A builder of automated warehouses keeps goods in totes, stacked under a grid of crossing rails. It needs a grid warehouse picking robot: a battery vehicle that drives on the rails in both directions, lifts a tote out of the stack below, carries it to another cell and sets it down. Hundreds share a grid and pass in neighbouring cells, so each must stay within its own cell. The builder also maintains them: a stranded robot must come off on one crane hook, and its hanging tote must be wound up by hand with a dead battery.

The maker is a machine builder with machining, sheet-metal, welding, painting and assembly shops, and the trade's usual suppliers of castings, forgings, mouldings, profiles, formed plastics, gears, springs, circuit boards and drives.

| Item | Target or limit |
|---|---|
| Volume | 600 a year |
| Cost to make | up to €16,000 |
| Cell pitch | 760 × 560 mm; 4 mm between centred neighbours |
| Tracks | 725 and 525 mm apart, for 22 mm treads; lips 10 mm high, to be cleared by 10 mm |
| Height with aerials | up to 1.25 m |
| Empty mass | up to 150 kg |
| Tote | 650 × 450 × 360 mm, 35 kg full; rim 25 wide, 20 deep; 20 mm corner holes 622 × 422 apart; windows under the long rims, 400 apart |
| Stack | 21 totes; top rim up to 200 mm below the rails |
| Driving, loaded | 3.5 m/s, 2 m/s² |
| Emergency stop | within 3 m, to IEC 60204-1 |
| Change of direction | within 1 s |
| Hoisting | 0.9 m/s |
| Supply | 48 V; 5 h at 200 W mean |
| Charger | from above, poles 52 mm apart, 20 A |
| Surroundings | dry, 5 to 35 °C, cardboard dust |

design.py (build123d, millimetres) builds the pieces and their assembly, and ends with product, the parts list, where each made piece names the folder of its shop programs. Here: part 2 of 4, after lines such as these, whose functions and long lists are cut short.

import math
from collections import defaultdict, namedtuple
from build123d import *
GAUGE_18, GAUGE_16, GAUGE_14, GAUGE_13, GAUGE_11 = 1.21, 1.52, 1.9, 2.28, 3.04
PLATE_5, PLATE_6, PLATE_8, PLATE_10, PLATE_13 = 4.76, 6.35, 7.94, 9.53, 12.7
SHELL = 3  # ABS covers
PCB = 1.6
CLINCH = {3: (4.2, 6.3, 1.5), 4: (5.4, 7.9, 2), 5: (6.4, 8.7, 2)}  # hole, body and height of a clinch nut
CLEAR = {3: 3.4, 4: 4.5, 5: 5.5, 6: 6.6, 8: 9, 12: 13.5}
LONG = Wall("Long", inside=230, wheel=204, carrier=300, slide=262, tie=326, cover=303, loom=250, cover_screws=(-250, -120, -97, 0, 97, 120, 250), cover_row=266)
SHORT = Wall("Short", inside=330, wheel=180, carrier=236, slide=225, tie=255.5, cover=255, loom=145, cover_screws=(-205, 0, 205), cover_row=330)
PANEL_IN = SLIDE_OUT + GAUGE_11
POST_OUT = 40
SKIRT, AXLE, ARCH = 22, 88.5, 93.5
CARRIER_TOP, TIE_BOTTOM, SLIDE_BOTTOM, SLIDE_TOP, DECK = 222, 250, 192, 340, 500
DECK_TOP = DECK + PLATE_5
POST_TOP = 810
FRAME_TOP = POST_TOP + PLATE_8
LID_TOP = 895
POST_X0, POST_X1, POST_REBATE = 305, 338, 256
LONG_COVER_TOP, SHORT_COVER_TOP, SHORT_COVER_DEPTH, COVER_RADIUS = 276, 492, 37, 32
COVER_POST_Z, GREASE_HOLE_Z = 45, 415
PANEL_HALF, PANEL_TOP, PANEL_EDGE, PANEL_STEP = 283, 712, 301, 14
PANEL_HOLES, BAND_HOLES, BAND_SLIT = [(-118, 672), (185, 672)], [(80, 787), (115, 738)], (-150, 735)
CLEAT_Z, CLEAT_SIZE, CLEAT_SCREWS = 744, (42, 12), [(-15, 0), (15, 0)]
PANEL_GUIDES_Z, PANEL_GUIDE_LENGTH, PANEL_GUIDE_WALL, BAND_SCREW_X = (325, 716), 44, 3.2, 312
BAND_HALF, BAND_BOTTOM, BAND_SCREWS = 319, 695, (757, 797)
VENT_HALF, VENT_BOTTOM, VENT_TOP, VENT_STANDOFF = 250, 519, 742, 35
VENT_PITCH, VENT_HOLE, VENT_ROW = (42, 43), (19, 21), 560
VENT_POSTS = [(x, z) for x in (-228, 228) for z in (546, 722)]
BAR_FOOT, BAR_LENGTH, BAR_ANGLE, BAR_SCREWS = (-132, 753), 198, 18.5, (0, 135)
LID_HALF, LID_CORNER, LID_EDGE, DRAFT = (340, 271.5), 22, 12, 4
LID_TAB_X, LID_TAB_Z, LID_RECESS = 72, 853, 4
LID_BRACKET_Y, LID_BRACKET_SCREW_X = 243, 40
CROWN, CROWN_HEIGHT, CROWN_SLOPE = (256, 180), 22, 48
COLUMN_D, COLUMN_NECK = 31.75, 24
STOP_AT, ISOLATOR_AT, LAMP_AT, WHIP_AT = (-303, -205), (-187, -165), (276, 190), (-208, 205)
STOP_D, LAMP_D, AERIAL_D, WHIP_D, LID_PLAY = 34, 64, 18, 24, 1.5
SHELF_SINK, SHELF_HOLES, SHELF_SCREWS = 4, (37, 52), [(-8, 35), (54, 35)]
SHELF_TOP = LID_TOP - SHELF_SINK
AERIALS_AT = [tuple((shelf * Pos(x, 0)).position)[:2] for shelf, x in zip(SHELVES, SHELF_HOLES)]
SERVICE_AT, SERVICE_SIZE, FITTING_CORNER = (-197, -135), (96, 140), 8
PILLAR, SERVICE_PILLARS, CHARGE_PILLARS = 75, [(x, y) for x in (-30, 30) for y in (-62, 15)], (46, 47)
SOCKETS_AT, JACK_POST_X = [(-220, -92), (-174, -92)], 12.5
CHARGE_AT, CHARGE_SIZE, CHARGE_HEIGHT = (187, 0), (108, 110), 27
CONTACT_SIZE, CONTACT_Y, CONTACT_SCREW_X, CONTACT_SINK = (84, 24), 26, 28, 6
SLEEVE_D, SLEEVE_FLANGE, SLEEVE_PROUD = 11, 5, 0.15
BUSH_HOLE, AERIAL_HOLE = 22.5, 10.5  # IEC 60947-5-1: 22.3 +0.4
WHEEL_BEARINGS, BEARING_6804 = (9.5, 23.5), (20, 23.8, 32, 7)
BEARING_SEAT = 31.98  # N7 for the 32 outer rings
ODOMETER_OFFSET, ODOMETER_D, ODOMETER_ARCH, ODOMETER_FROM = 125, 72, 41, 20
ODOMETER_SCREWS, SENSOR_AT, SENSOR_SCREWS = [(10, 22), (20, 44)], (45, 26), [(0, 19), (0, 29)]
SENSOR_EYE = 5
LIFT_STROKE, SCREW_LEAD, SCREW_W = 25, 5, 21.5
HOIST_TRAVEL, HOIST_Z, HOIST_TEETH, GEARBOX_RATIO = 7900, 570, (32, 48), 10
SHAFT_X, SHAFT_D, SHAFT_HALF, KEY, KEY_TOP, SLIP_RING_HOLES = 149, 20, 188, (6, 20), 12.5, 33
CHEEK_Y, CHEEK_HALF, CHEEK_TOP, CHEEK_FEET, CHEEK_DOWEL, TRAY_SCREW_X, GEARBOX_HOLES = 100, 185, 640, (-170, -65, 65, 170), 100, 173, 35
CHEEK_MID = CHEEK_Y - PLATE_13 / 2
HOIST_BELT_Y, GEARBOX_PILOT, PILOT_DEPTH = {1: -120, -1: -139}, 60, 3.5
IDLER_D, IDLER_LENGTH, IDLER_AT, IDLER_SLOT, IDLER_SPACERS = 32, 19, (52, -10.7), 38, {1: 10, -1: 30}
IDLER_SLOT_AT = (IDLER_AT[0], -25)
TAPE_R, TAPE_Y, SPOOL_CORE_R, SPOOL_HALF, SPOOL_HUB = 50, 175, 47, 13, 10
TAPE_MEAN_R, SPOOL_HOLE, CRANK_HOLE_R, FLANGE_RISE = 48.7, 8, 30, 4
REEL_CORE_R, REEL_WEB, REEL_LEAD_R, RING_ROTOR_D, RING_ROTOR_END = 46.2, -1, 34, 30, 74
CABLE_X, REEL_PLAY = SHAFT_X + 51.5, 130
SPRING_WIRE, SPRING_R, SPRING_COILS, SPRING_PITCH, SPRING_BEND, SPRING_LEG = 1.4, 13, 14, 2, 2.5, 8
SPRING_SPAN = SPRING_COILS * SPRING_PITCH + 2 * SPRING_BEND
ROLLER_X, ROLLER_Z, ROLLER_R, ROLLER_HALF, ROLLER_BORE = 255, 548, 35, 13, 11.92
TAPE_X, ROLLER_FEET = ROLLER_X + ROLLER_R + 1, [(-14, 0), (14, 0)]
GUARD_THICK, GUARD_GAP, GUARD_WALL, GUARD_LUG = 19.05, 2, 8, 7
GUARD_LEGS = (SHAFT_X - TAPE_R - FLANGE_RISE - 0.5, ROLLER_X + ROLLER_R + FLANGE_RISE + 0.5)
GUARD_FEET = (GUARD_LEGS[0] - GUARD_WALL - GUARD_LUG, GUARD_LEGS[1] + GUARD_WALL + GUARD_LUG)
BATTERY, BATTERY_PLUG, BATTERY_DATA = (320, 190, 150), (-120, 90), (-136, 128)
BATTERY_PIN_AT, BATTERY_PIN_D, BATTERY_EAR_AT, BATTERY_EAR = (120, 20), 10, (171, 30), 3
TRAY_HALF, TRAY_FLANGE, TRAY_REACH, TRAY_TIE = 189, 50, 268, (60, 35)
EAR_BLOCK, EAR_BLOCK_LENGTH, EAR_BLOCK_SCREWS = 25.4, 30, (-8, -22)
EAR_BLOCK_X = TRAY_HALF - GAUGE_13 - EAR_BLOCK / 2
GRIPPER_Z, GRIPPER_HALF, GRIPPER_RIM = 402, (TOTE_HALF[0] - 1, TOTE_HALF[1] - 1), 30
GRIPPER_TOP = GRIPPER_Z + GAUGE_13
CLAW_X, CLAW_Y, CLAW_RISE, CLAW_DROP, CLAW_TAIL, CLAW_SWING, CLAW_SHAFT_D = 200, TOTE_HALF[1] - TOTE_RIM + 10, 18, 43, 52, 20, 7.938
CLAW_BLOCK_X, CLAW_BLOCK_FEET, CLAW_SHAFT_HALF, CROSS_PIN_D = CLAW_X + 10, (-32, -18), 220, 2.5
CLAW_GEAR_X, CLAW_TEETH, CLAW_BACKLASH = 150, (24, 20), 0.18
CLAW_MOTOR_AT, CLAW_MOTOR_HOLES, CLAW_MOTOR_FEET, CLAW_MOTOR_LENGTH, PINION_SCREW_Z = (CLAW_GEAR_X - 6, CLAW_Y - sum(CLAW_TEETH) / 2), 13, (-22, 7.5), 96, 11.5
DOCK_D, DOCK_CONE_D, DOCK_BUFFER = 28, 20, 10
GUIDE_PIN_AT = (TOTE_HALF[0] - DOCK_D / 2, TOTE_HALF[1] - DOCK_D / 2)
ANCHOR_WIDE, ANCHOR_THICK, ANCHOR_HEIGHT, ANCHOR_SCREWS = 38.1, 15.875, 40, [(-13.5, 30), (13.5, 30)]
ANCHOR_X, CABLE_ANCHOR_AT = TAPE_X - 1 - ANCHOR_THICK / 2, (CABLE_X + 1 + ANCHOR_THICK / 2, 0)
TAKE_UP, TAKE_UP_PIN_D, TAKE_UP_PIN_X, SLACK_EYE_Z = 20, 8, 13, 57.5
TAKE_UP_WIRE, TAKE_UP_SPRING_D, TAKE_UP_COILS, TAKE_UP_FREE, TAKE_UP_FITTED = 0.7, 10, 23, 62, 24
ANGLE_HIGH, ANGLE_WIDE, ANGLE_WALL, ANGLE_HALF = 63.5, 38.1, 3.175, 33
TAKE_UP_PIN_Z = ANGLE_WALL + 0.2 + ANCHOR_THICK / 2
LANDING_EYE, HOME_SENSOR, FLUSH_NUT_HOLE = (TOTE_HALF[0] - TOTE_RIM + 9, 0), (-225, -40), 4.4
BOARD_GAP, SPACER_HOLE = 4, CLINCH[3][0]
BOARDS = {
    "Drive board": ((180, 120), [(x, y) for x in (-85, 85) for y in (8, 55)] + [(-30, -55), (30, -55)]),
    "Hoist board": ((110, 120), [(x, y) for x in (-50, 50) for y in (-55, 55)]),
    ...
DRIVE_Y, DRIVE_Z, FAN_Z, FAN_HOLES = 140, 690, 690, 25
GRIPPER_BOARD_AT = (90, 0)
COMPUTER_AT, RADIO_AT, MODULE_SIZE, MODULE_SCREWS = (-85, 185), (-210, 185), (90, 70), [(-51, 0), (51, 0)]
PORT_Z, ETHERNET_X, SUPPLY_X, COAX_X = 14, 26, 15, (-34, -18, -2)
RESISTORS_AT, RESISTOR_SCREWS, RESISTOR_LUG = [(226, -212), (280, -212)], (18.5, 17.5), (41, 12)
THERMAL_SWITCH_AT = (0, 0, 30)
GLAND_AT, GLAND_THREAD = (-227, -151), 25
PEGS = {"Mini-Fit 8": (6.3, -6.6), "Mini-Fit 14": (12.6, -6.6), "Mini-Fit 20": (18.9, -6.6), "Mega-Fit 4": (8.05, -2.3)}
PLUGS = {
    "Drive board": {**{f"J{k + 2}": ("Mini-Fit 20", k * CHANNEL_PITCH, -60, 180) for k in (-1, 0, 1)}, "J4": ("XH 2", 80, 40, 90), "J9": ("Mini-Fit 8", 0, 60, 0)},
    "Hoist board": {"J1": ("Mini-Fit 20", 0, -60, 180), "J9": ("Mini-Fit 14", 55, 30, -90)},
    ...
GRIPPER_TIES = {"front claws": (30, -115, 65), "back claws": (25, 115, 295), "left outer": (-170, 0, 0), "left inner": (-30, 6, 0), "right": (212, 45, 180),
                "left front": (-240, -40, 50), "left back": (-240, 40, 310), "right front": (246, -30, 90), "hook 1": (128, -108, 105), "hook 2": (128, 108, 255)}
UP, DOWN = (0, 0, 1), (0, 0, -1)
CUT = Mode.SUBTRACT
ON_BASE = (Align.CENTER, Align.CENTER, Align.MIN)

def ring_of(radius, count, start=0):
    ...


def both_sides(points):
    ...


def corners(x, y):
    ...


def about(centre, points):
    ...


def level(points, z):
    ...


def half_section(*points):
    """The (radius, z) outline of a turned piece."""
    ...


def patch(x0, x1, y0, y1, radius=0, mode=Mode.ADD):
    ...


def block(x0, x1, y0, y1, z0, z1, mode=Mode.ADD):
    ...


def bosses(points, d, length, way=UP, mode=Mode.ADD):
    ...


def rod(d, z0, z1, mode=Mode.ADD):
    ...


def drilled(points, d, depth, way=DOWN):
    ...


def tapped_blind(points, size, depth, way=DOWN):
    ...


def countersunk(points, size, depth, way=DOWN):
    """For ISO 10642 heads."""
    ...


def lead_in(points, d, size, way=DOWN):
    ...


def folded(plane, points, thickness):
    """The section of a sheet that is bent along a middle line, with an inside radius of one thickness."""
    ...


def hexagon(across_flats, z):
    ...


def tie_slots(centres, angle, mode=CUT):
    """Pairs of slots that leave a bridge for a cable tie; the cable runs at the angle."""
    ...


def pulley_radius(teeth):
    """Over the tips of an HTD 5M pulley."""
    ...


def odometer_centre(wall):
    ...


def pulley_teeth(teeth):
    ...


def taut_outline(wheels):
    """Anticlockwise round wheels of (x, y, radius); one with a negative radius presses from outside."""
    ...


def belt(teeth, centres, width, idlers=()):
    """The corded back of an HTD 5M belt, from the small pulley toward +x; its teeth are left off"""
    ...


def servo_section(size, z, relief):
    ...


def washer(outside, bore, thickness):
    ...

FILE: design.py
# Hoist


def hoist_cheek(front):
    """y = 0 at the shafts; the bearings sit in the outer face, z = 0, and the foot is milled square to their seats"""
    bottom, top, middle = DECK_TOP - HOIST_Z, CHEEK_TOP - HOIST_Z, -PLATE_13 / 2
    shafts = [(x, 0, 0) for x in (-SHAFT_X, SHAFT_X)]
    with BuildPart() as cheek:
        with BuildSketch():
            patch(-CHEEK_HALF, CHEEK_HALF, bottom, top)
            for side in (-1, 1):
                patch(side * 65, side * 118, -38, 45, 10, CUT)
            if front:
                Circle(22, mode=CUT)
                with Locations(IDLER_SLOT_AT, -Vector(IDLER_SLOT_AT)):
                    SlotCenterToCenter(IDLER_SLOT, CLEAR[6], rotation=90, mode=CUT)
            else:
                RectangleRounded(88, 88, 8, mode=CUT)
        extrude(amount=-PLATE_13)
        drilled(shafts, 28, PLATE_13)
        drilled(shafts, BEARING_SEAT, BEARING_6804[3])
        lead_in(shafts, BEARING_SEAT, 0.4)
        if front:
            drilled([(0, 0, -PLATE_13)], GEARBOX_PILOT + 0.05, PILOT_DEPTH, UP)  # size 80 planetary gearbox: 60 pilot, four M6 on 70
            countersunk(level(ring_of(GEARBOX_HOLES, 4, 45), 0), 6, PLATE_13)
        else:
            drilled([(-SHAFT_X, y, 0) for y in (-SLIP_RING_HOLES, SLIP_RING_HOLES)], 4, PLATE_13)
        tapped_blind([(x, bottom, middle) for x in CHEEK_FEET], 6, 14, (0, 1, 0))
        drilled([(CHEEK_DOWEL if front else -CHEEK_DOWEL, bottom, middle)], 5, 30, (0, 1, 0))
        tapped_blind([(x, top, middle) for x in (-TRAY_SCREW_X, TRAY_SCREW_X)], 6, 14, (0, -1, 0))
    return cheek.part


def make_front_cheek():
    return hoist_cheek(True)


def make_rear_cheek():
    return hoist_cheek(False)


def make_hoist_gearbox():
    """Output face on z = 0; the input takes an 80 mm servo flange with a 70 pilot and a 19 shaft."""
    with BuildPart() as gearbox:
        rod(80, -60, 0)
        rod(GEARBOX_PILOT, 0, 3)
        extrude(servo_section(82, -85, 0), amount=25)
        rod(70.1, -85, -81, CUT)
        rod(SHAFT_D + 0.1, -85, 3, CUT)
        drilled(level(ring_of(GEARBOX_HOLES, 4, 45), 0), 6, 15)
        drilled(level(ring_of(45, 4, 45), -85), 5, 14, UP)
    return gearbox.part


def key_outline(length, z):
    """DIN 6885 A, in the +x side of a 20 shaft."""
    with BuildSketch(Plane.YZ.offset(SHAFT_D / 2 - 3.5)) as outline:
        with Locations((0, z)):
            SlotOverall(length, KEY[0], rotation=90)
    return outline.sketch


def make_gearbox_output():
    end = -HOIST_BELT_Y[-1] - CHEEK_Y + PLATE_13 + 9
    with BuildPart() as shaft:
        rod(SHAFT_D, -45, end)
        extrude(key_outline(38, end - 20).rotate(Axis.Z, 90), amount=KEY[0])
    return shaft.part


def make_hoist_motor():
    with BuildPart() as motor:
        extrude(servo_section(80, -8, 0), amount=8)
        extrude(servo_section(80, -118, 18), amount=110)
        rod(70, -140, 3)
        bosses([(0, 32, -129)], 16, 11, (0, 1, 0))  # cable gland
        rod(19.1, -50, 3, CUT)
        drilled(level(ring_of(45, 4, 45), 0), CLEAR[5], 8)
    return motor.part


def make_hoist_motor_shaft():
    with BuildPart() as shaft:
        rod(19, -49.9, 39.5)
    return shaft.part


def make_hoist_shaft():
    """Along z, which points to the front; a keyway for each spool and a long one for the pulley"""
    with BuildPart() as shaft:
        rod(SHAFT_D, -SHAFT_HALF, SHAFT_HALF)
        chamfer(shaft.edges().filter_by(GeomType.CIRCLE), 0.8)
        for side in (-1, 1):
            extrude(key_outline(KEY[1] - 4, side * (TAPE_Y - SPOOL_HALF - 1)), amount=KEY[0], mode=CUT)
        extrude(key_outline(2 * KEY[1] - 4, -sum(HOIST_BELT_Y.values()) / 2), amount=KEY[0], mode=CUT)
    return shaft.part


def make_key():
    with BuildPart() as key:
        extrude(key_outline(KEY[1] - 4, 0), amount=KEY[0])
    return key.part


def keyed_bore(z0, z1):
    rod(SHAFT_D + 0.03, z0, z1, CUT)
    block(0, SHAFT_D / 2 + 2.8, -KEY[0] / 2, KEY[0] / 2, z0, z1, CUT)


def hoist_pulley(teeth):
    """HTD 5M for a 15 belt, with a set screw over its key."""
    with BuildPart() as pulley:
        extrude(pulley_teeth(teeth), amount=8.5, both=True)
        bosses([(0, 0, -9.5), (0, 0, 8.5)], 2 * pulley_radius(teeth) + 5, 1)
        keyed_bore(-10, 10)
        drilled([(0, 0, 0)], 4, 45, (1, 0, 0))
    return pulley.part


def make_gearbox_pulley():
    return hoist_pulley(HOIST_TEETH[0])


def make_shaft_pulley():
    return hoist_pulley(HOIST_TEETH[1])


def make_hoist_belt():
    return belt(HOIST_TEETH, SHAFT_X, 15, [IDLER_AT])


def make_belt_idler():
    with BuildPart() as roller:
        rod(IDLER_D, 0.5, IDLER_LENGTH - 0.5)
        rod(12.1, 0, IDLER_LENGTH, CUT)
    return roller.part


def make_belt_idler_sleeve():
    return washer(12, 6.1, IDLER_LENGTH)


def make_short_idler_spacer():
    return washer(14, 6.4, IDLER_SPACERS[1])


def make_long_idler_spacer():
    return washer(14, 6.4, IDLER_SPACERS[-1])


def make_shaft_collar():
    with BuildPart() as collar:
        rod(23.5, 0, 1)
        rod(32, 1, 10)
        rod(SHAFT_D + 0.04, 0, 10, CUT)
        drilled([(0, 0, 5.5)], 4, 17, (1, 0, 0))
    return collar.part


def make_spool():
    """The tape winds on itself between the flanges; the hub points to -z"""
    flange, hub_end = TAPE_R + FLANGE_RISE, -SPOOL_HALF - SPOOL_HUB
    with BuildPart() as spool:
        revolve(half_section((0, hub_end), (19, hub_end), (19, -SPOOL_HALF), (flange, -SPOOL_HALF), (flange, -10.5), (SPOOL_CORE_R, -10.5), (SPOOL_CORE_R, 10.5), (flange, 10.5),
                             (flange, SPOOL_HALF), (SPOOL_CORE_R - 4, SPOOL_HALF), (SPOOL_CORE_R - 4.5, -7), (0, -7)), Axis.Z)
        keyed_bore(hub_end, 0)
        drilled([(19, 0, hub_end + 5)], 4, 8, (-1, 0, 0))
        drilled([(SPOOL_CORE_R, 0, 0)], SPOOL_HOLE, 6, (-1, 0, 0))  # takes the 6 wide hook at the tape's end; four turns always stay on the core
        drilled(level(ring_of(CRANK_HOLE_R, 2), 0), SPOOL_HOLE, SPOOL_HALF + 4)  # for the pins of a recovery crank
    return spool.part


def make_cable_reel():
    """Runs free on the hoist shaft, and turns the slip ring's rotor in its hub. Its core is smaller than a spool's, as the cable is thicker than a tape"""
    flange, hub_end, bore, socket = TAPE_R + FLANGE_RISE, -SPOOL_HALF - SPOOL_HUB, SHAFT_D / 2 + 0.1, RING_ROTOR_D / 2 + 0.05
    floor = RING_ROTOR_END + PLATE_13 - CHEEK_Y
    with BuildPart() as reel:
        revolve(half_section((bore, floor), (socket, floor), (socket, hub_end + 0.5), (socket + 0.5, hub_end), (25, hub_end), (25, -SPOOL_HALF), (flange, -SPOOL_HALF), (flange, -10.5),
                             (REEL_CORE_R, -10.5), (REEL_CORE_R, 10.5), (flange, 10.5), (flange, SPOOL_HALF), (REEL_CORE_R - 4.7, SPOOL_HALF), (REEL_CORE_R - 4.7, REEL_WEB),
                             (bore + 0.5, REEL_WEB), (bore, REEL_WEB - 0.5)), Axis.Z)
        drilled([(25, 0, hub_end + 5)], 4, 11, (-1, 0, 0))
        drilled([(REEL_CORE_R, 0, 5)], SPOOL_HOLE, 6, (-1, 0, 0))
        drilled([(REEL_LEAD_R, 0, REEL_WEB)], 12, SPOOL_HALF + REEL_WEB)
        drilled([(*spring_leg(-1), REEL_WEB)], SPRING_WIRE + 0.4, SPRING_LEG + 1)
    return reel.part


def spring_leg(end):
    return SPRING_R, end * SPRING_BEND


def make_reel_spring():
    """Wound up one turn between shaft and reel, it pulls the flat cable with 4.4 N and lets it run 110 mm ahead of the tapes or behind them"""
    top = SPRING_SPAN - SPRING_BEND
    with BuildPart() as spring:
        with BuildLine() as path:
            Line((*spring_leg(-1), -SPRING_LEG), (*spring_leg(-1), 0))
            TangentArc((*spring_leg(-1), 0), (SPRING_R, 0, SPRING_BEND), tangent=UP)
            for k in range(SPRING_COILS):
                Helix(SPRING_PITCH, SPRING_PITCH, SPRING_R, center=(0, 0, SPRING_BEND + k * SPRING_PITCH))
            TangentArc((*spring_leg(1), SPRING_SPAN), (SPRING_R, 0, top), tangent=DOWN)
            Line((*spring_leg(1), SPRING_SPAN), (*spring_leg(1), SPRING_SPAN + SPRING_LEG))
        with BuildSketch(Plane.XY.offset(-SPRING_LEG)), Locations(spring_leg(-1)):
            Circle(SPRING_WIRE / 2)
        sweep(path=path.wire())
    return spring.part


def make_spring_collar():
    """Turned once round on the shaft, anticlockwise as seen from the front, to wind the reel's spring tighter, and then set"""
    with BuildPart() as collar:
        rod(34.925, 0, 12)
        rod(SHAFT_D + 0.03, 0, 12, CUT)
        drilled([(0, 0, 6)], 4, 18, (-1, 0, 0))
        drilled([(*spring_leg(1), 0)], SPRING_WIRE + 0.4, 12, UP)
    return collar.part


def make_tether_tape():
    """The 9.2 m of 20 x 0.1 tape that lie on the spool at home, as one ring"""
    return washer(2 * TAPE_R, 2 * SPOOL_CORE_R, 20)


def make_gripper_flat_cable():
    """Its 9.2 m on the reel as one ring"""
    return washer(2 * (CABLE_X - SHAFT_X - 0.8), 2 * REEL_CORE_R, 20)


def make_slip_ring():
    with BuildPart() as case:
        rod(54, 0, 50)
        with BuildSketch():
            SlotOverall(78, 14, rotation=90)
        extrude(amount=3)
        rod(30.2, 0, 50, CUT)
        drilled([(0, y, 3) for y in (-SLIP_RING_HOLES, SLIP_RING_HOLES)], CLEAR[4], 3)
    return case.part


def make_slip_ring_rotor():
    """The hoist shaft passes it without touching."""
    with BuildPart() as sleeve:
        rod(RING_ROTOR_D, 1, RING_ROTOR_END)
        rod(SHAFT_D + 2, 1, RING_ROTOR_END, CUT)
    return sleeve.part


def make_tether_roller():
    """700 tape thicknesses across"""
    flange = ROLLER_R + FLANGE_RISE
    with BuildPart() as roller:
        revolve(half_section((ROLLER_BORE / 2, -ROLLER_HALF), (flange, -ROLLER_HALF), (flange, -10.5), (ROLLER_R, -10.5), (ROLLER_R, 10.5), (flange, 10.5),
                             (flange, ROLLER_HALF), (ROLLER_BORE / 2, ROLLER_HALF)), Axis.Z)
    return roller.part


def make_tape_guard():
    """Bridges a spool and its roller, and dips between their flanges, so that a slack tape can't climb out. Raised by 5, it comes off sideways; y = 0 on the deck"""
    spool, roller, (inner, outer) = (SHAFT_X, HOIST_Z - DECK_TOP), (ROLLER_X, ROLLER_Z - DECK_TOP), GUARD_LEGS
    with BuildPart() as guard:
        with BuildSketch() as outline:
            add(taut_outline([(*spool, SHAFT_X - inner + GUARD_WALL), (*roller, outer - ROLLER_X + GUARD_WALL)]))
            patch(inner - GUARD_WALL, SHAFT_X, 0, spool[1])
            patch(SHAFT_X, outer + GUARD_WALL, 0, roller[1])
            patch(GUARD_FEET[0] - GUARD_LUG, GUARD_FEET[1] + GUARD_LUG, 0, GUARD_LUG)
            add(taut_outline([(*spool, TAPE_R + GUARD_GAP), (*roller, ROLLER_R + GUARD_GAP)]), mode=CUT)
            patch(inner, SHAFT_X, -10, spool[1] + 22, mode=CUT)
            patch(SHAFT_X, outer, -10, roller[1] + 16, mode=CUT)
            for nook in ((inner, spool[1] + 22), (outer, roller[1] + 16), (inner - GUARD_WALL, GUARD_LUG), (outer + GUARD_WALL, GUARD_LUG)):
                fillet(outline.vertices().sort_by_distance(nook)[0], 3.2)
        extrude(amount=GUARD_THICK, dir=UP)
        drilled([(x, GUARD_LUG, GUARD_THICK / 2) for x in GUARD_FEET], CLEAR[4], GUARD_LUG, (0, -1, 0))
    return guard.part


def make_roller_bush():
    """ISO 2795, 8 x 12 x 25; the bracket's cheeks keep it from walking out."""
    with BuildPart() as bush:
        revolve(half_section((4.025, -12.5), (5.6, -12.5), (6, -12.1), (6, 12.5), (4.025, 12.5)), Axis.Z)
    return bush.part


def make_roller_bracket():
    side, rise = ROLLER_HALF + 0.5 + GAUGE_13 / 2, ROLLER_Z - DECK_TOP
    with BuildPart() as bracket:
        extrude(folded(Plane.YZ, [(-side, rise + 11), (-side, GAUGE_13 / 2), (side, GAUGE_13 / 2), (side, rise + 11)], GAUGE_13), amount=20, both=True)
        drilled(level(ROLLER_FEET, GAUGE_13), CLEAR[4], GAUGE_13)
        drilled([(0, -20, rise)], 8.2, 40, (0, 1, 0))
    return bracket.part


def make_roller_pin():
    """Headed clevis pin with a groove for a DIN 6799 clip."""
    grip = 2 * (ROLLER_HALF + 0.5 + GAUGE_13) + 0.4
    with BuildPart() as pin:
        revolve(half_section((0, 0), (4, 0), (4, -grip), (3, -grip), (3, -grip - 0.75), (4, -grip - 0.75), (4, -grip - 2.5), (3.5, -grip - 3), (0, -grip - 3)), Axis.Z)
        rod(12, 0, 2)
    return pin.part


def make_roller_clip():
    with BuildPart() as clip:
        rod(12, 0, 0.7)
        rod(6, 0, 0.7, CUT)
        block(0, 7, -2.6, 2.6, 0, 0.7, CUT)
    return clip.part


def make_battery_tray():
    """The battery slides in through the front wall, on the tray all the way, until its pins are in the flange at the back"""
    t = GAUGE_13
    side, back = TRAY_HALF - t / 2, CHEEK_Y + 2
    with BuildPart() as tray:
        extrude(folded(Plane.XZ.offset(t - back), [(-side, TRAY_FLANGE), (-side, t / 2), (side, t / 2), (side, TRAY_FLANGE)], t), amount=TRAY_REACH + back - t, dir=(0, -1, 0))
        extrude(folded(Plane.YZ, [(0, t / 2), (back + 1.5 * t, t / 2), (back + 1.5 * t, 40)], t), amount=BATTERY[0] / 2, both=True)
        with BuildSketch(Plane.YZ):
            tie_slots([TRAY_TIE], 90, Mode.ADD)
            with Locations(*[(-BATTERY[1] / 2 - z, t + BATTERY_EAR_AT[1]) for z in EAR_BLOCK_SCREWS]):
                Circle(CLEAR[4] / 2)
        extrude(amount=TRAY_HALF, both=True, mode=CUT)
        drilled([(x, back, t + z) for x, z in both_sides([BATTERY_PIN_AT])], BATTERY_PIN_D + 0.4, 3 * t, (0, 1, 0))
        drilled(level(corners(TRAY_SCREW_X, CHEEK_MID), t), CLEAR[6], t)
    return tray.part


def make_ear_block():
    """Takes the screw of a battery's ear in its face, z = 0; its +x side lies on the tray's flange"""
    half = EAR_BLOCK / 2
    with BuildPart() as ear_block:
        block(-half, half, -half, half, -EAR_BLOCK_LENGTH, 0)
        tapped_blind([(BATTERY_EAR_AT[0] - EAR_BLOCK_X, 0, 0)], 6, 15)
        tapped_blind([(half, 0, z) for z in EAR_BLOCK_SCREWS], 4, 8, (-1, 0, 0))
    return ear_block.part


def make_battery():
    """Cased slide-in pack with two taper pins at the back, two ears at the front, a handle, a power socket and a data socket"""
    (long, wide, high), (ear_x, ear_z) = BATTERY, BATTERY_EAR_AT
    with BuildPart() as pack:
        with BuildSketch():
            RectangleRounded(long, wide, 8)
        extrude(amount=high)
        fillet(pack.edges().group_by(Axis.Z)[-1], 4)
        block(-ear_x - 10, ear_x + 10, -wide / 2 - BATTERY_EAR, -wide / 2, ear_z - 15, ear_z + 15)
        drilled([(x, -wide / 2, ear_z) for x in (-ear_x, ear_x)], CLEAR[6], BATTERY_EAR, (0, -1, 0))
        with Locations(*[facing((x, wide / 2, z), (0, 1, 0), UP) for x, z in both_sides([BATTERY_PIN_AT])]):
            Cylinder(BATTERY_PIN_D / 2, 15, align=ON_BASE)
            with Locations((0, 0, 15)):
                Cone(BATTERY_PIN_D / 2, 2, 8, align=ON_BASE)
        block(BATTERY_PLUG[0] - 21, BATTERY_PLUG[0] + 21, -wide / 2 - 6, 0, BATTERY_PLUG[1] - 11, BATTERY_PLUG[1] + 11)
        with BuildSketch(Plane.XY.offset(50)), Locations((0, -wide / 2)):
            RectangleRounded(130, 84, 16)
            RectangleRounded(110, 64, 6, mode=CUT)
        extrude(amount=20)
        bosses([(BATTERY_DATA[0], -wide / 2, BATTERY_DATA[1])], 16, 4, (0, -1, 0))
    return pack.part


# Gripper


def claw_motor_frame(side):
    """At the gearmotor's face; z runs along its shaft, x outward, y is up."""
    return Rot(Z=90 - 90 * side) * Plane(origin=(*CLAW_MOTOR_AT, GRIPPER_TOP + CLAW_RISE), x_dir=(0, 1, 0), z_dir=(1, 0, 0)).location


def claw_block_screws():
    return both_sides((CLAW_BLOCK_X, CLAW_Y + y) for y in CLAW_BLOCK_FEET)


def claw_motor_screws():
    return about(CLAW_MOTOR_AT, [(PLATE_5 / 2, y) for y in CLAW_MOTOR_FEET])


def gripper_sensors():
    """A landing sensor looks down on each end of the tote's rim, and a claw sensor up at a claw's tail on each side."""
    eyes = {("landing", hand): Rot(Z=90 - 90 * hand) * Pos(*LANDING_EYE) for hand in (-1, 1)} | {("hook", hand): Pos(CLAW_X, hand * (CLAW_Y - CLAW_TAIL)) for hand in (-1, 1)}
    return {name: eye * Rot(Z=90) * Pos(0, -SENSOR_EYE) for name, eye in eyes.items()}


def take_up_frame(i, j):
    """At the heel of a corner's take-up bracket, on a plate at z = 0; y is up and z outward."""
    return facing((i * (ANCHOR_X - TAKE_UP_PIN_Z), j * (TAPE_Y - TAKE_UP_PIN_X), 0), (i, 0, 0), (0, i, 0))


def take_up_holes():
    return corners(ANCHOR_X, TAPE_Y) + corners(ANCHOR_X, TAPE_Y - 2 * TAKE_UP_PIN_X)


def make_gripper_plate():
    """Folded tray that lands flat on the tote's rim: all screw heads and nuts under it lie inside the tote's mouth"""
    (x, y), t = GRIPPER_HALF, GAUGE_13
    with BuildPart() as plate:
        for plane, half, length in ((Plane.XZ, x, y), (Plane.YZ, y, x)):
            extrude(folded(plane, [(t / 2 - half, GRIPPER_RIM), (t / 2 - half, t / 2), (half - t / 2, t / 2), (half - t / 2, GRIPPER_RIM)], t), amount=length - DOCK_D, both=True)
        with BuildSketch():
            RectangleRounded(2 * x - 5 * t, 2 * y - 5 * t, 7)
        extrude(amount=t)
        with BuildSketch():
            with Locations(*corners(CLAW_X, CLAW_Y - 14.5)):
                RectangleRounded(10, 31, 1.5)
            patch(-200, -40, -100, -30, 20)
            patch(-200, -40, 30, 100, 20)
            for at_x, at_y, angle in GRIPPER_TIES.values():
                tie_slots([(at_x, at_y)], angle, Mode.ADD)
            with Locations(*about(GRIPPER_BOARD_AT, BOARDS["Gripper board"][1])):
                Circle(SPACER_HOLE / 2)
            with Locations(*corners(*GUIDE_PIN_AT), *take_up_holes(), CABLE_ANCHOR_AT):
                Circle(CLEAR[6] / 2)
            with Locations(*gripper_sensors().values()), Locations(*SENSOR_SCREWS):
                Circle(FLUSH_NUT_HOLE / 2)
            with Locations(Rot(Z=0), Rot(Z=180)):
                with Locations(*claw_block_screws()):
                    Circle(CLEAR[4] / 2)
                with Locations(*claw_motor_screws()):
                    Circle(CLEAR[3] / 2)
                with Locations(LANDING_EYE):
                    Circle(4.5)
        extrude(amount=t, mode=CUT)
    return plate.part


def make_claw():
    """Comes down inside the tote's mouth and hooks outward, toward +x, under the rim. The whole land lies inboard of the pivot,
    so the load draws the claw shut, until its heel stands on the gripper plate; the tail then covers the claw sensor"""
    land, heel = -CLAW_DROP, -CLAW_RISE
    with BuildPart() as claw:
        with BuildSketch() as outline:
            Polygon((0, 6), (-CLAW_TAIL - 6, -1), (-CLAW_TAIL - 6, heel + 11), (-39, heel + 11), (-39, heel), (-32, heel), (-30, -8), (-19.5, -8), (-19.5, land - 9), (-9, land - 9),
                    (-1, land - 3), (-1, land), (-11.5, land), (-11.5, -11), (0, -6), align=None)
            fillet(outline.vertices().filter_by(lambda v: v.X < -0.5), 1)
            Circle(8.5)
        extrude(amount=PLATE_6 / 2, both=True)
        rod(8, -5, 5, CUT)
        drilled([(0, -9, 0)], CROSS_PIN_D, 18, (0, 1, 0))
    return claw.part


def make_claw_shaft():
    with BuildPart() as shaft:
        rod(CLAW_SHAFT_D, -CLAW_SHAFT_HALF, CLAW_SHAFT_HALF)
        chamfer(shaft.edges().filter_by(GeomType.CIRCLE), 0.5)
        drilled([(-5, 0, z) for z in (-CLAW_X, CLAW_GEAR_X + 12, CLAW_X)], CROSS_PIN_D, 10, (1, 0, 0))
    return shaft.part


def gear_teeth(module, teeth, backlash):
    """Involute, 20 degrees; a tooth points to +x."""
    pitch, pressure = module * teeth / 2, math.radians(20)
    base, root, tip = pitch * math.cos(pressure), pitch - 1.25 * module, pitch + module

    def flank(r, k, side):
        roll = math.acos(base / max(r, base))
        angle = 2 * math.pi * k / teeth + side * ((math.pi * module / 2 - backlash) / (2 * pitch) + math.tan(pressure) - pressure - math.tan(roll) + roll)
        return r * math.cos(angle), r * math.sin(angle)

    with BuildSketch() as wheel:
        with BuildLine():
            for k in range(teeth):
                for side in (-1, 1):
                    Line(flank(root, k, side), flank(base, k, side))
                    ThreePointArc(flank(base, k, side), flank(pitch, k, side), flank(tip, k, side))
                Line(flank(tip, k, -1), flank(tip, k, 1))
                Line(flank(root, k, 1), flank(root, k + 1, -1))
        make_face()
    return wheel.sketch


def make_claw_gear():
    with BuildPart() as gear:
        extrude(gear_teeth(1, CLAW_TEETH[1], CLAW_BACKLASH), amount=8, dir=UP)
        rod(16, 8, 16)
        rod(8, 0, 16, CUT)
        drilled([(-9, 0, 12)], CROSS_PIN_D, 18, (1, 0, 0))
    return gear.part


def make_claw_pinion():
    """Its set screw bears on the flat of the gearmotor's 6 D shaft."""
    with BuildPart() as gear:
        extrude(gear_teeth(1, CLAW_TEETH[0], CLAW_BACKLASH).rotate(Axis.Z, 180 / CLAW_TEETH[0]), amount=8, dir=UP)
        rod(18, 8, 16)
        rod(6, 0, 16, CUT)
        drilled([(0, 0, PINION_SCREW_Z)], 4, 10, (-1, 0, 0))
    return gear.part


def make_claw_block():
    """Plain bearing of a claw shaft, about the shaft; +x is outward"""
    with BuildPart() as bearing:
        block(-38, 9, -CLAW_RISE, 12, -6, 6)
        drilled([(0, 0, 6)], 8.1, 12)
        tapped_blind([(x, -CLAW_RISE, 0) for x in CLAW_BLOCK_FEET], 4, 12, (0, 1, 0))
    return bearing.part


def make_claw_motor_plate():
    with BuildPart() as plate:
        with BuildSketch():
            patch(-28, 17.5, -CLAW_RISE, 18)
            Circle(10.1, mode=CUT)  # 32 mm planetary gearmotor: 20 pilot, four M3 on 26
        extrude(amount=PLATE_5)
        countersunk(level(ring_of(CLAW_MOTOR_HOLES, 4), PLATE_5), 3, PLATE_5)
        tapped_blind([(x, -CLAW_RISE, PLATE_5 / 2) for x in CLAW_MOTOR_FEET], 3, 7, (0, 1, 0))
    return plate.part


def make_claw_motor():
    with BuildPart() as motor:
        rod(32, -40, 0)
        rod(30, -82, -40)
        rod(28, -CLAW_MOTOR_LENGTH, -82)  # encoder
        rod(20, 0, 2.5)
        rod(6.04, -15, 3, CUT)
        drilled(level(ring_of(CLAW_MOTOR_HOLES, 4), 0), 3, 6)
    return motor.part


def make_claw_motor_shaft():
    with BuildPart() as shaft:
        rod(5.96, -14.9, 20)
        block(-4, -2.5, -3, 3, 8, 20, CUT)
    return shaft.part


def make_guide_pin():
    """Finds the hole in the tote's corner from 9 aside"""
    with BuildPart() as pin:
        revolve(half_section((0, 0), (0, -65), (0.75, -65), (9, -40), (9, 0)), Axis.Z)
        tapped_blind([(0, 0, 0)], 6, 17)
    return pin.part


def make_docking_post():
    """Stands flush with the tote's corner and guides the gripper in the shaft; at home its cone enters the deck"""
    shoulder, cone = DECK - GRIPPER_TOP - DOCK_BUFFER, DECK_TOP - GRIPPER_TOP
    with BuildPart() as post:
        revolve(half_section((0, 0), (DOCK_D / 2 - 2, 0), (DOCK_D / 2, 4), (DOCK_D / 2, shoulder - 4), (DOCK_D / 2 - 0.5, shoulder), (DOCK_CONE_D / 2, shoulder),
                             (DOCK_CONE_D / 2, cone), (2, cone + 18), (0, cone + 18)), Axis.Z)
        tapped_blind([(0, 0, 0)], 6, 17, UP)
    return post.part


def make_docking_buffer():
    return washer(DOCK_D - 1, DOCK_CONE_D, DOCK_BUFFER)


def make_flush_nut():
    return washer(FLUSH_NUT_HOLE, 3, GAUGE_13)


def make_tape_anchor():
    """The tape is clamped to the face at z = 0, and slid there to level the gripper. A taut tape holds the anchor up against its pin's head;
    when the gripper lands or snags, the spring pushes it down and takes up the slack"""
    top = [(0, ANCHOR_HEIGHT, -ANCHOR_THICK / 2)]
    with BuildPart() as anchor:
        block(-ANCHOR_WIDE / 2, ANCHOR_WIDE / 2, 0, ANCHOR_HEIGHT, -ANCHOR_THICK, 0)
        drilled(top, TAKE_UP_PIN_D + 0.1, ANCHOR_HEIGHT, (0, -1, 0))
        drilled(top, TAKE_UP_SPRING_D + 0.5, TAKE_UP_FITTED, (0, -1, 0))
        tapped_blind(level(ANCHOR_SCREWS, 0), 4, 10)
    return anchor.part


def make_take_up_bracket():
    """Its upright keeps the anchor from turning, and carries the sensor that sees it sink; it has the holes for either hand"""
    with BuildPart() as bracket:
        block(-ANGLE_HALF, ANGLE_HALF, 0, ANGLE_HIGH, 0, ANGLE_WALL)
        block(-ANGLE_HALF, ANGLE_HALF, 0, ANGLE_WALL, 0, ANGLE_WIDE)
        drilled([(x, 0, TAKE_UP_PIN_Z) for x in (-TAKE_UP_PIN_X, TAKE_UP_PIN_X)], 6.1, ANGLE_WALL, (0, 1, 0))
        drilled([(0, SLACK_EYE_Z, 0)], 5.5, ANGLE_WALL, UP)
        drilled(level(both_sides((y - SENSOR_EYE, SLACK_EYE_Z) for _, y in SENSOR_SCREWS), 0), 3, ANGLE_WALL, UP)
    return bracket.part


def make_take_up_pin():
    """ISO 7379 shoulder screw; z = 0 at its shoulder."""
    length = ANCHOR_HEIGHT + TAKE_UP
    with BuildPart() as screw:
        rod(6, -11, 0)
        rod(TAKE_UP_PIN_D, 0, length)
        rod(13, length, length + 5.5)
        extrude(hexagon(4, length + 2.2), amount=4, mode=CUT)
    return screw.part


def make_take_up_spring():
    """It presses with 5 N, half of what the empty gripper hangs on a tape, and with 2.4 N at the end of its travel"""
    return washer(TAKE_UP_SPRING_D, TAKE_UP_SPRING_D - 2 * TAKE_UP_WIRE, TAKE_UP_FITTED)

def make_cable_anchor():
    """The flat cable's end is screwed to the face at z = 0"""
    with BuildPart() as anchor:
        block(-ANCHOR_WIDE / 2, ANCHOR_WIDE / 2, 0, ANCHOR_HEIGHT, -ANCHOR_THICK, 0)
        tapped_blind([(0, 0, -ANCHOR_THICK / 2)], 6, 16, (0, 1, 0))
        drilled(level(ANCHOR_SCREWS, 0), 4, ANCHOR_THICK)
    return anchor.part


def make_tape_clamp():
    with BuildPart() as clamp:
        with BuildSketch():
            patch(-ANCHOR_WIDE / 2, ANCHOR_WIDE / 2, ANCHOR_HEIGHT - 20, ANCHOR_HEIGHT, 2)
        extrude(amount=GAUGE_11)
        drilled(level(ANCHOR_SCREWS, GAUGE_11), CLEAR[4], GAUGE_11)
    return clamp.part


def make_flat_cable_end():
    """Moulded on the flat cable, which goes on from here as four round leads"""
    with BuildPart() as fitting:
        add(make_tape_clamp())
        block(-9, 9, ANCHOR_HEIGHT - 20, ANCHOR_HEIGHT - 4, 0, 9)
    return fitting.part


# Covers


def wheel_arches(wall):
    """What is cut from a wheel cover to leave its T."""
    with BuildSketch() as arches:
        patch(-wall.cover - 10, wall.cover + 10, -60, AXLE + ARCH + 40)
        with BuildSketch(mode=CUT) as tee:
            patch(-wall.cover - 20, wall.cover + 20, SKIRT, 400)
            for side in (-1, 1):
                patch(side * (wall.wheel - ARCH), side * 600, -200, AXLE + ARCH, ARCH, CUT)
            fillet(tee.vertices().sort_by_distance((wall.wheel - ARCH, SKIRT))[0], 20)
            x, z = odometer_centre(wall)
            with Locations((x, z - 20)):
                SlotCenterToCenter(40, 2 * ODOMETER_ARCH, rotation=90, mode=CUT)
            fillet(tee.vertices().filter_by(lambda v: v.X < 0 and (v.Y < SKIRT + 1 or z + 5 < v.Y < AXLE - 5)), 4)
    return arches.sketch


def cover_screw_points(wall):
    return [(x, wall.cover_row) for x in wall.cover_screws] + [(0, COVER_POST_Z)]


def make_long_wheel_cover():
    with BuildPart() as cover:
        with BuildSketch() as outline:
            patch(-LONG.cover, LONG.cover, 0, LONG_COVER_TOP)
            add(wheel_arches(LONG), mode=CUT)
            fillet(outline.vertices().filter_by(lambda v: abs(v.X) > LONG.cover - 1), COVER_RADIUS - 4)
        extrude(amount=SHELL)
        countersunk(level(cover_screw_points(LONG), SHELL), 3, SHELL)
    return cover.part


def short_cover_form(inset):
    """The tray as it is formed, before its arches are trimmed; z = 0 at its rim."""
    with BuildPart() as form:
        with BuildSketch():
            patch(inset - SHORT.cover, SHORT.cover - inset, inset - 10, SHORT_COVER_TOP - inset, COVER_RADIUS - inset)
        extrude(amount=SHORT_COVER_DEPTH - inset, taper=3)
        fillet(form.edges().group_by(Axis.Z)[-1], 8 - inset)
    return form.part


def make_short_wheel_cover():
    with BuildPart() as cover:
        add(short_cover_form(0))
        add(short_cover_form(SHELL), mode=CUT)
        extrude(wheel_arches(SHORT), amount=SHORT_COVER_DEPTH, mode=CUT)
        for side in (-1, 1):
            block(side * (SHORT.loom - 16), side * (SHORT.loom + 16), SHORT_COVER_TOP - 10, SHORT_COVER_TOP + 1, 0, 18, CUT)  # loom way
        countersunk(level(cover_screw_points(SHORT), SHORT_COVER_DEPTH), 3, SHELL)
        drilled([(0, GREASE_HOLE_Z, SHORT_COVER_DEPTH)], 6.5, SHELL)
    return cover.part


def make_main_panel():
    """Rides with the carrier: its stepped edges slide in the panel guides. It lifts off the loosened screws of the wheel cover."""
    t = GAUGE_16
    edge = [(PANEL_HALF - t / 2, t / 2), (PANEL_HALF - t / 2, t / 2 - PANEL_STEP), (PANEL_EDGE, t / 2 - PANEL_STEP)]
    with BuildPart() as panel:
        extrude(folded(Plane.XZ.offset(-PANEL_TOP), [(-x, z) for x, z in edge[::-1]] + edge, t), amount=PANEL_TOP - LONG_COVER_TOP - 2, dir=(0, -1, 0))
        block(-LONG.slide, LONG.slide, LONG.cover_row - 8, LONG_COVER_TOP + 2, 0, t)
        with BuildSketch(), Locations(*[(x, LONG.cover_row - 5) for x in LONG.cover_screws]):
            SlotCenterToCenter(10, CLEAR[3], rotation=90)
        extrude(amount=t, mode=CUT)
        drilled(level(PANEL_HOLES, t), 9, t)
    return panel.part


def panel_guide_form():
    """About its screw; z = 0 on the post's face, the groove toward -x."""
    post, groove = POST_X0 - BAND_SCREW_X, PANEL_IN - PANEL_STEP - POST_OUT
    with BuildPart() as form:
        with BuildSketch(Plane.XZ):
            patch(post - 17, 8, 0, PANEL_GUIDE_WALL)
            patch(post - 3, post, groove - 3, 0)
            for lip in (groove - 3, groove + GAUGE_16 + 0.4):
                patch(post - 17, post, lip, lip + 2.6)
        extrude(amount=PANEL_GUIDE_LENGTH / 2, both=True, taper=0.6)
    return form.part


def make_panel_guide():
    with BuildPart() as guide:
        add(panel_guide_form())
        countersunk([(0, 0, PANEL_GUIDE_WALL)], 4, PANEL_GUIDE_WALL)
    return guide.part


def bar_screw_points():
    return about(BAR_FOOT, [ring_of(r, 1, BAR_ANGLE)[0] for r in BAR_SCREWS])


def band_nut_points():
    return bar_screw_points() + about((0, CLEAT_Z), CLEAT_SCREWS)


def upper_band(front):
    t = GAUGE_16
    with BuildPart() as band:
        extrude(folded(Plane.YZ, [(POST_TOP - 0.5, t / 2), (BAND_BOTTOM, t / 2), (BAND_BOTTOM, -16)], t), amount=PANEL_HALF - 7, both=True)
        block(-BAND_HALF, BAND_HALF, PANEL_TOP + LIFT_STROKE + 5, POST_TOP - 0.5, 0, t)
        drilled(level(both_sides((BAND_SCREW_X, z) for z in BAND_SCREWS), t), CLEAR[4], t)
        if front:
            drilled(level(band_nut_points(), t), CLINCH[4][0], t)
            drilled(level(BAND_HOLES, t), 5.5, t)
            with BuildSketch(), Locations(BAND_SLIT):
                SlotOverall(32, 4)
            extrude(amount=t, mode=CUT)
    return band.part


def make_front_band():
    return upper_band(True)


def make_rear_band():
    return upper_band(False)


def make_slide_tape():
    with BuildPart() as tape:
        block(8 - PANEL_HALF, PANEL_HALF - 8, BAND_BOTTOM + 4, BAND_BOTTOM + 34, 0, 0.8)
    return tape.part


def make_slanted_bar():
    with BuildPart() as bar:
        with BuildSketch():
            patch(-10, BAR_LENGTH + 6, -9, 9, 5)
        extrude(amount=PLATE_5)
        countersunk([(x, 0, PLATE_5) for x in BAR_SCREWS], 4, PLATE_5)
    return bar.part


def make_band_cleat():
    with BuildPart() as cleat:
        with BuildSketch():
            SlotOverall(*CLEAT_SIZE)
        extrude(amount=GAUGE_16)
        drilled(level(CLEAT_SCREWS, GAUGE_16), CLEAR[4], GAUGE_16)
    return cleat.part


def make_vent_panel():
    with BuildPart() as panel:
        with BuildSketch():
            patch(-VENT_HALF, VENT_HALF, VENT_BOTTOM, VENT_TOP, COVER_RADIUS - 4)
            with Locations((0, VENT_ROW + 1.5 * VENT_PITCH[1])), GridLocations(*VENT_PITCH, 11, 4):
                RectangleRounded(*VENT_HOLE, 2, mode=CUT)
            with Locations((-VENT_PITCH[0], VENT_ROW - 11)):
                RectangleRounded(VENT_HOLE[0] + 3, 48, 2, mode=CUT)
        extrude(amount=GAUGE_14)
        drilled(level(VENT_POSTS, GAUGE_14), CLEAR[4], GAUGE_14)
    return panel.part


def lid_form(inset):
    """The lid as a solid, less the inset all round; z = 0 at its rim."""
    x, y = LID_HALF
    with BuildPart() as form:
        with BuildSketch() as plan:
            RectangleRounded(2 * x, 2 * y, LID_CORNER)
            for at_x, side in corners(LID_TAB_X, 1):
                with Locations(Location((at_x, side * y), 90 - 90 * side)):
                    Polygon((-32, 0), (-20, -LID_RECESS), (20, -LID_RECESS), (32, 0), align=None, mode=CUT)
            fillet(plan.vertices().filter_by(lambda v: abs(v.X) < 2 * LID_TAB_X), 25)
            if inset:
                offset(amount=-inset)
        extrude(amount=LID_TOP - POST_TOP - inset, taper=DRAFT)
        fillet(form.edges().group_by(Axis.Z)[-1], LID_EDGE - inset)
    return form.part


def lid_tab_frames():
    """On the floor of each recess, z outward, in the lid's coordinates."""
    rise = LID_TAB_Z - POST_TOP
    y = LID_HALF[1] - LID_RECESS - rise * math.tan(math.radians(DRAFT))
    return [Rot(Z=turn) * Pos(x, -y, rise) * Rot(X=90 - DRAFT) for turn in (0, 180) for x in (-LID_TAB_X, LID_TAB_X)]


def lid_openings():
    with BuildSketch(Plane.XY.offset(LID_TOP - POST_TOP)) as openings:
        for points, d in (([STOP_AT], STOP_D), ([LAMP_AT], LAMP_D), (AERIALS_AT, AERIAL_D), ([WHIP_AT], WHIP_D)):
            with Locations(*points):
                Circle(d / 2 + LID_PLAY)
        for at, (long, wide) in ((SERVICE_AT, SERVICE_SIZE), (CHARGE_AT, CHARGE_SIZE)):
            with Locations(at):
                RectangleRounded(long + 2 * LID_PLAY, wide + 2 * LID_PLAY, FITTING_CORNER + LID_PLAY)
    return openings.sketch


def make_lid():
    """It carries no wires, and lifts off over the fittings."""
    top = LID_TOP - POST_TOP
    with BuildPart() as lid:
        add(lid_form(0))
        add(lid_form(SHELL), mode=CUT)
        split(bisect_by=Plane.XY.offset(1.5))  # the trimmed rim clears the posts
        extrude(lid_openings(), amount=-2 * SHELL, mode=CUT)
        drilled([(0, 0, top)], COLUMN_NECK + 1, SHELL)
        with Locations(*lid_tab_frames()):
            Cylinder(CLEAR[6] / 2, 3 * SHELL, mode=CUT)
    return lid.part


def make_lid_bracket():
    """Angle on the top frame behind two lid tabs; y = 0 at its screws, -y outward"""
    t, lean = GAUGE_11, math.tan(math.radians(DRAFT))
    foot = LID_BRACKET_Y - (LID_HALF[1] - LID_RECESS - SHELL - t / 2 - (FRAME_TOP - POST_TOP + t / 2) * lean)
    with BuildPart() as bracket:
        extrude(folded(Plane.YZ, [(9, t / 2), (foot, t / 2), (foot + 46 * lean, t / 2 + 46)], t), amount=LID_TAB_X + 12, both=True)
        drilled([(x, 0, t) for x in (-LID_BRACKET_SCREW_X, LID_BRACKET_SCREW_X)], CLEAR[4], t)
        with Locations(*[Pos(0, LID_BRACKET_Y, POST_TOP - FRAME_TOP) * frame for frame in lid_tab_frames()[:2]]):
            Cylinder(CLINCH[5][0] / 2, 20, mode=CUT)
    return bracket.part


def make_fitting_shelf():
    """Holds the stop button or the lamp at its origin, or an aerial in either of its other holes; the leads go through its web"""
    t, high = GAUGE_11, SHELF_TOP - FRAME_TOP
    with BuildPart() as shelf:
        extrude(folded(Plane.YZ.offset(-18), [(-18, high - t / 2), (22, high - t / 2), (22, t / 2), (42, t / 2)], t), amount=82, dir=(1, 0, 0))
        with BuildSketch(Plane.XZ):
            patch(-6, 38, 18, 52, 8)
        extrude(amount=-30, mode=CUT)
        drilled([(0, 0, high)], BUSH_HOLE, t)
        drilled([(x, 0, high) for x in SHELF_HOLES], AERIAL_HOLE, t)
        drilled(level(SHELF_SCREWS, t), CLEAR[4], t)
    return shelf.part


def make_lid_tab():
    with BuildPart() as tab:
        extrude(taut_outline([(0, 0, 13), (34, 0, 7)]), amount=GAUGE_16, dir=UP)
        drilled([(0, 0, GAUGE_16), (34, 0, GAUGE_16)], CLEAR[5], GAUGE_16)
    return tab.part


def crown_form(inset):
    side = 2 * inset / math.cos(math.radians(CROWN_SLOPE))
    with BuildPart() as form:
        with BuildSketch():
            RectangleRounded(CROWN[0] - side, CROWN[1] - side, 36 - side / 2)
        extrude(amount=CROWN_HEIGHT - inset, taper=CROWN_SLOPE)
        fillet(form.edges().group_by(Axis.Z)[-1], 8 - inset)
    return form.part


def make_crown():
    with BuildPart() as crown:
        add(crown_form(0))
        add(crown_form(SHELL), mode=CUT)
        drilled([(0, 0, CROWN_HEIGHT)], COLUMN_NECK + 1, SHELL)
    return crown.part


def make_recovery_eye():
    with BuildPart() as eye:
        with BuildSketch(Plane.YZ), Locations((0, 43)):
            SlotOverall(74, 52, rotation=90)
            SlotOverall(50, 28, rotation=90, mode=CUT)
        extrude(amount=6, both=True)
        fillet(eye.edges().filter_by(Axis.X, reverse=True), 4)
        Cone(12, 9, 14, align=ON_BASE)
        rod(12, -21, 0)
    return eye.part


def make_charge_block():
    with BuildPart() as insulator:
        with BuildSketch():
            RectangleRounded(*CHARGE_SIZE, FITTING_CORNER)
        extrude(amount=CHARGE_HEIGHT)
        with BuildSketch(Plane.XY.offset(CHARGE_HEIGHT)), Locations((0, -CONTACT_Y), (0, CONTACT_Y)):
            RectangleRounded(CONTACT_SIZE[0] + 1, CONTACT_SIZE[1] + 1, 5.5)
        extrude(amount=-CONTACT_SINK, mode=CUT)
        drilled(level(corners(CONTACT_SCREW_X, CONTACT_Y), CHARGE_HEIGHT), SLEEVE_D + 0.5, CHARGE_HEIGHT)
        tapped_blind(level(corners(*CHARGE_PILLARS), 0), 4, 11, UP)
    return insulator.part


def make_charge_contact():
    with BuildPart() as contact:
        with BuildSketch():
            RectangleRounded(*CONTACT_SIZE, 5)
        extrude(amount=PLATE_10)
        drilled([(x, 0, PLATE_10) for x in (-CONTACT_SCREW_X, CONTACT_SCREW_X)], 6, PLATE_10)
    return contact.part


def make_contact_sleeve():
    """Leads the charging current through the block. It is longer than the block's milled floor is thick, so the screw clamps only metal"""
    with BuildPart() as sleeve:
        rod(15.875, 0, SLEEVE_FLANGE)
        rod(SLEEVE_D, CONTACT_SINK - CHARGE_HEIGHT - SLEEVE_PROUD, 0)
        chamfer(sleeve.edges().sort_by(Axis.Z)[0], 0.4)
        rod(CLEAR[6], -CHARGE_HEIGHT, SLEEVE_FLANGE, CUT)
    return sleeve.part


def make_service_plate():
    """In the lid's x and y about the plate's middle; cut-outs for two DE-9 sockets."""
    with BuildPart() as plate:
        with BuildSketch():
            RectangleRounded(*SERVICE_SIZE, FITTING_CORNER)
            with Locations((-SERVICE_AT[0], -SERVICE_AT[1])):
                with Locations(ISOLATOR_AT):
                    Circle(BUSH_HOLE / 2, mode=CUT)
                    patch(0, 13, -1.7, 1.7, mode=CUT)  # IEC 60947-5-1 key recess
                with Locations(*SOCKETS_AT):
                    RectangleRounded(19.8, 11.4, 2, mode=CUT)  # DE-9: rear shell 19.3 x 10.7
                    with Locations(*both_sides([(JACK_POST_X, 0)])):
                        Circle(1.5, mode=CUT)
        extrude(amount=GAUGE_11)
        drilled(level(SERVICE_PILLARS, GAUGE_11), CLEAR[4], GAUGE_11)
    return plate.part


def make_service_socket():
    with BuildPart() as socket:
        with BuildSketch():
            RectangleRounded(31, 12.6, 1.5)
        extrude(amount=1)
        with BuildSketch() as shell:
            Trapezoid(16.4, 8, 80)
            fillet(shell.vertices(), 2)
        extrude(amount=7)
        with BuildSketch():
            RectangleRounded(19.3, 10.7, 2)
        extrude(amount=-9)
        drilled(level(both_sides([(JACK_POST_X, 0)]), 1), 3.2, 1)
    return socket.part


def make_jack_post():
    with BuildPart() as post:
        extrude(hexagon(4.75, 0), amount=5.8)
        rod(3, -5, 0)
        drilled([(0, 0, 5.8)], 2.84, 4.5)  # 4-40 UNC, for the plug's screws
    return post.part


def make_stop_button():
    with BuildPart() as button:
        rod(STOP_D, 17, 29)
        fillet(button.edges().sort_by(Axis.Z)[-1], 4)
        rod(29, 0, 11)
        rod(22, -12, 17)
        block(-8, 8, -7, 7, -32, -12)  # two normally closed contacts
    return button.part


def make_isolator():
    with BuildPart() as switch:
        rod(60, 0, 10)
        rod(44, 10, 14)
        with BuildSketch(Plane.XY.offset(14)):
            Circle(23)
            SlotOverall(68, 20)
        extrude(amount=21)
        fillet(switch.edges().group_by(Axis.Z)[-1], 3)
        rod(22, -20, 0)
        block(0, 12.6, -1.5, 1.5, -2.5, 0)  # key against turning
        block(-7, 7, -7, 7, -62, -20)  # carrier of the three M6 terminals and of the auxiliary contact
    return switch.part


def make_lamp():
    with BuildPart() as lamp:
        rod(60, 0, 46)
        fillet(lamp.edges().sort_by(Axis.Z)[-1], 26)
        rod(LAMP_D, 0, 9)
        rod(22, -14, 0)
    return lamp.part


def make_aerial():
    with BuildPart() as aerial:
        revolve(half_section((0, -12), (5, -12), (5, 0), (AERIAL_D / 2, 0), (AERIAL_D / 2, 9), (7, 11), (7, 124), (5.5, 169), (3, 172), (0, 172)), Axis.Z)
    return aerial.part


def make_whip_aerial():
    with BuildPart() as aerial:
        revolve(half_section((0, -12), (5, -12), (5, 0), (WHIP_D / 2, 0), (WHIP_D / 2, 8), (6, 12), (5, 59), (2.5, 66), (2, 196), (3, 197), (3, 204), (0, 204)), Axis.Z)
    return aerial.part


# Electronics


def bare_board(name):
    size, holes = BOARDS[name]
    with BuildPart() as board:
        Box(*size, PCB, align=ON_BASE)
        drilled(level(holes, PCB), 3.2, PCB)
        for kind, x, y, turn in PLUGS[name].values():
            if kind in PEGS:
                drilled([Location((x, y, PCB), turn) * Vertex(side * PEGS[kind][0], PEGS[kind][1], 0) for side in (-1, 1)], 3, PCB)
    return board.part


def make_drive_board():
    return bare_board("Drive board")


def make_hoist_board():
    return bare_board("Hoist board")


def make_power_board():
    return bare_board("Power board")


def make_controller_board():
    return bare_board("Controller board")


def make_gripper_board():
    return bare_board("Gripper board")


def make_board_spacer():
    with BuildPart() as spacer:
        rod(5.6, 0, BOARD_GAP)
        rod(SPACER_HOLE + 0.08, -2, 0)  # a knurl that broaches its hole
        rod(3, -2, BOARD_GAP, CUT)
    return spacer.part


def make_thermal_pad():
    with BuildPart() as pad:
        Box(44, 22, BOARD_GAP, align=ON_BASE)
    return pad.part


def finned_module(height, ports):
    """Its sockets, each as x and width, face the front."""
    long, wide = MODULE_SIZE
    with BuildPart() as module:
        Box(long, wide, height, align=ON_BASE)
        with Locations((0, 0, height)), GridLocations(8, 0, 10, 1):
            Box(4, wide, 6, mode=CUT)
        Box(long + 24, wide - 20, 2, align=ON_BASE)
        for x, size in ports:
            block(x - size / 2, x + size / 2, -wide / 2 - 2, 0, PORT_Z - size / 2, PORT_Z + size / 2)
        drilled(level(MODULE_SCREWS, 2), CLEAR[4], 2)
    return module.part


def make_computer():
    return finned_module(34, [(-ETHERNET_X, 16), (SUPPLY_X, 10)])


def make_radio():
    return finned_module(28, [(ETHERNET_X, 16), *[(x, 8) for x in COAX_X]])


def make_brake_resistor():
    """Ribbed aluminium case along y, with a solder lug at each end and a thermal switch on its back; the top frame is its heat sink."""
    reach, axis = RESISTOR_LUG
    with BuildPart() as resistor:
        Box(47.5, 65, 3.5, align=ON_BASE)
        Box(27, 65, 24, align=ON_BASE)
        with Locations((0, 0, 24)), GridLocations(5, 0, 5, 1):
            Box(2, 65, 4, mode=CUT)
        bosses([(0, -reach - 3, axis)], 5, 2 * reach + 6, (0, 1, 0))
        bosses([THERMAL_SWITCH_AT], 16, 9, DOWN)
        drilled(level(corners(*RESISTOR_SCREWS), 3.5), CLEAR[4], 3.5)
    return resistor.part


def make_cable_gland():
    """M25, drawn tightened on the two battery leads; its two-hole seal is drawn as one bore"""
    with BuildPart() as gland:
        extrude(hexagon(29, 0), amount=16)
        rod(27, 16, 24)
        fillet(gland.edges().sort_by(Axis.Z)[-1], 5)
        rod(GLAND_THREAD, -15, 0)
        rod(19, -15, 12, CUT)
        rod(13.2, 12, 24, CUT)
    return gland.part


def make_fan():
    with BuildPart() as fan:
        with BuildSketch():
            RectangleRounded(60, 60, 4)
            Circle(28.5, mode=CUT)
        extrude(amount=15)
        rod(25, 0, 14)
        with PolarLocations(20, 4):
            Box(18, 3, 2, align=ON_BASE)
        with Locations((0, 0, 8.5)), PolarLocations(19, 7):
            Box(16, 12, 1, rotation=(40, 0, 0))
        drilled(level(corners(FAN_HOLES, FAN_HOLES), 15), CLEAR[4], 15)
    return fan.part


# Standard parts

CAP_HEAD = {3: (5.5, 2.5), 4: (7, 3), 5: (8.5, 4), 6: (10, 5), 8: (13, 6), 12: (18, 10)}
BUTTON_HEAD = {3: (5.7, 2), 4: (7.6, 2.5), 5: (9.5, 3), 6: (10.5, 4)}


def cap_screw(size, length):
    head, key = CAP_HEAD[size]
    with BuildPart() as screw:
        revolve(half_section((0, -length), (size / 2, -length), (size / 2, 0), (head / 2, 0), (head / 2, 0.9 * size), (0.45 * head, size), (0, size)), Axis.Z)
        extrude(hexagon(key, 0.45 * size), amount=size, mode=CUT)
    return screw.part


def button_screw(size, length):
    head, key = BUTTON_HEAD[size]
    with BuildPart() as screw:
        revolve(half_section((0, -length), (size / 2, -length), (size / 2, 0), (head / 2, 0), (0.46 * head, 0.22 * size), (0.24 * head, 0.55 * size), (0, 0.55 * size)), Axis.Z)
        extrude(hexagon(key, 0.15 * size), amount=size, mode=CUT)
    return screw.part


def make_keeper_screw():
    """ISO 7380-2 M5 x 8: its flange laps the thrust bearing's outer ring."""
    with BuildPart() as screw:
        revolve(half_section((0, -8), (2.5, -8), (2.5, 0), (5.9, 0), (5.9, 1), (4.4, 1), (2.3, 2.75), (0, 2.75)), Axis.Z)
        extrude(hexagon(3, 0.75), amount=3, mode=CUT)
    return screw.part


def countersunk_screw(size, length):
    with BuildPart() as screw:
        revolve(half_section((0, -length), (size / 2, -length), (size / 2, -0.62 * size), (1.12 * size, 0), (0, 0)), Axis.Z)
        extrude(hexagon(BUTTON_HEAD[size][1], -0.44 * size), amount=size, mode=CUT)
    return screw.part


def set_screw(size, length):
    with BuildPart() as screw:
        revolve(half_section((0, -length), (0.38 * size, -length), (size / 2, 0.12 * size - length), (size / 2, 0), (0, 0)), Axis.Z)
        extrude(hexagon(size / 2, -size / 2), amount=size, mode=CUT)
    return screw.part


def hex_nut(size, across_flats, height):
    with BuildPart() as nut:
        extrude(hexagon(across_flats, 0), amount=height)
        flat, corner = across_flats / 2 - 0.1, 0.6 * across_flats
        revolve(half_section((size / 2, 0), (flat, 0), (corner, height / 4), (corner, 0.75 * height), (flat, height), (size / 2, height)), Axis.Z, mode=Mode.INTERSECT)
    return nut.part


def lock_nut():
    """DIN 6927 M6: its flange bridges an idler's slot."""
    with BuildPart() as nut:
        add(hex_nut(6, 10, 7.3))
        revolve(half_section((3, 0), (7.1, 0), (7.1, 1.1), (4.9, 2), (3, 2)), Axis.Z)
    return nut.part
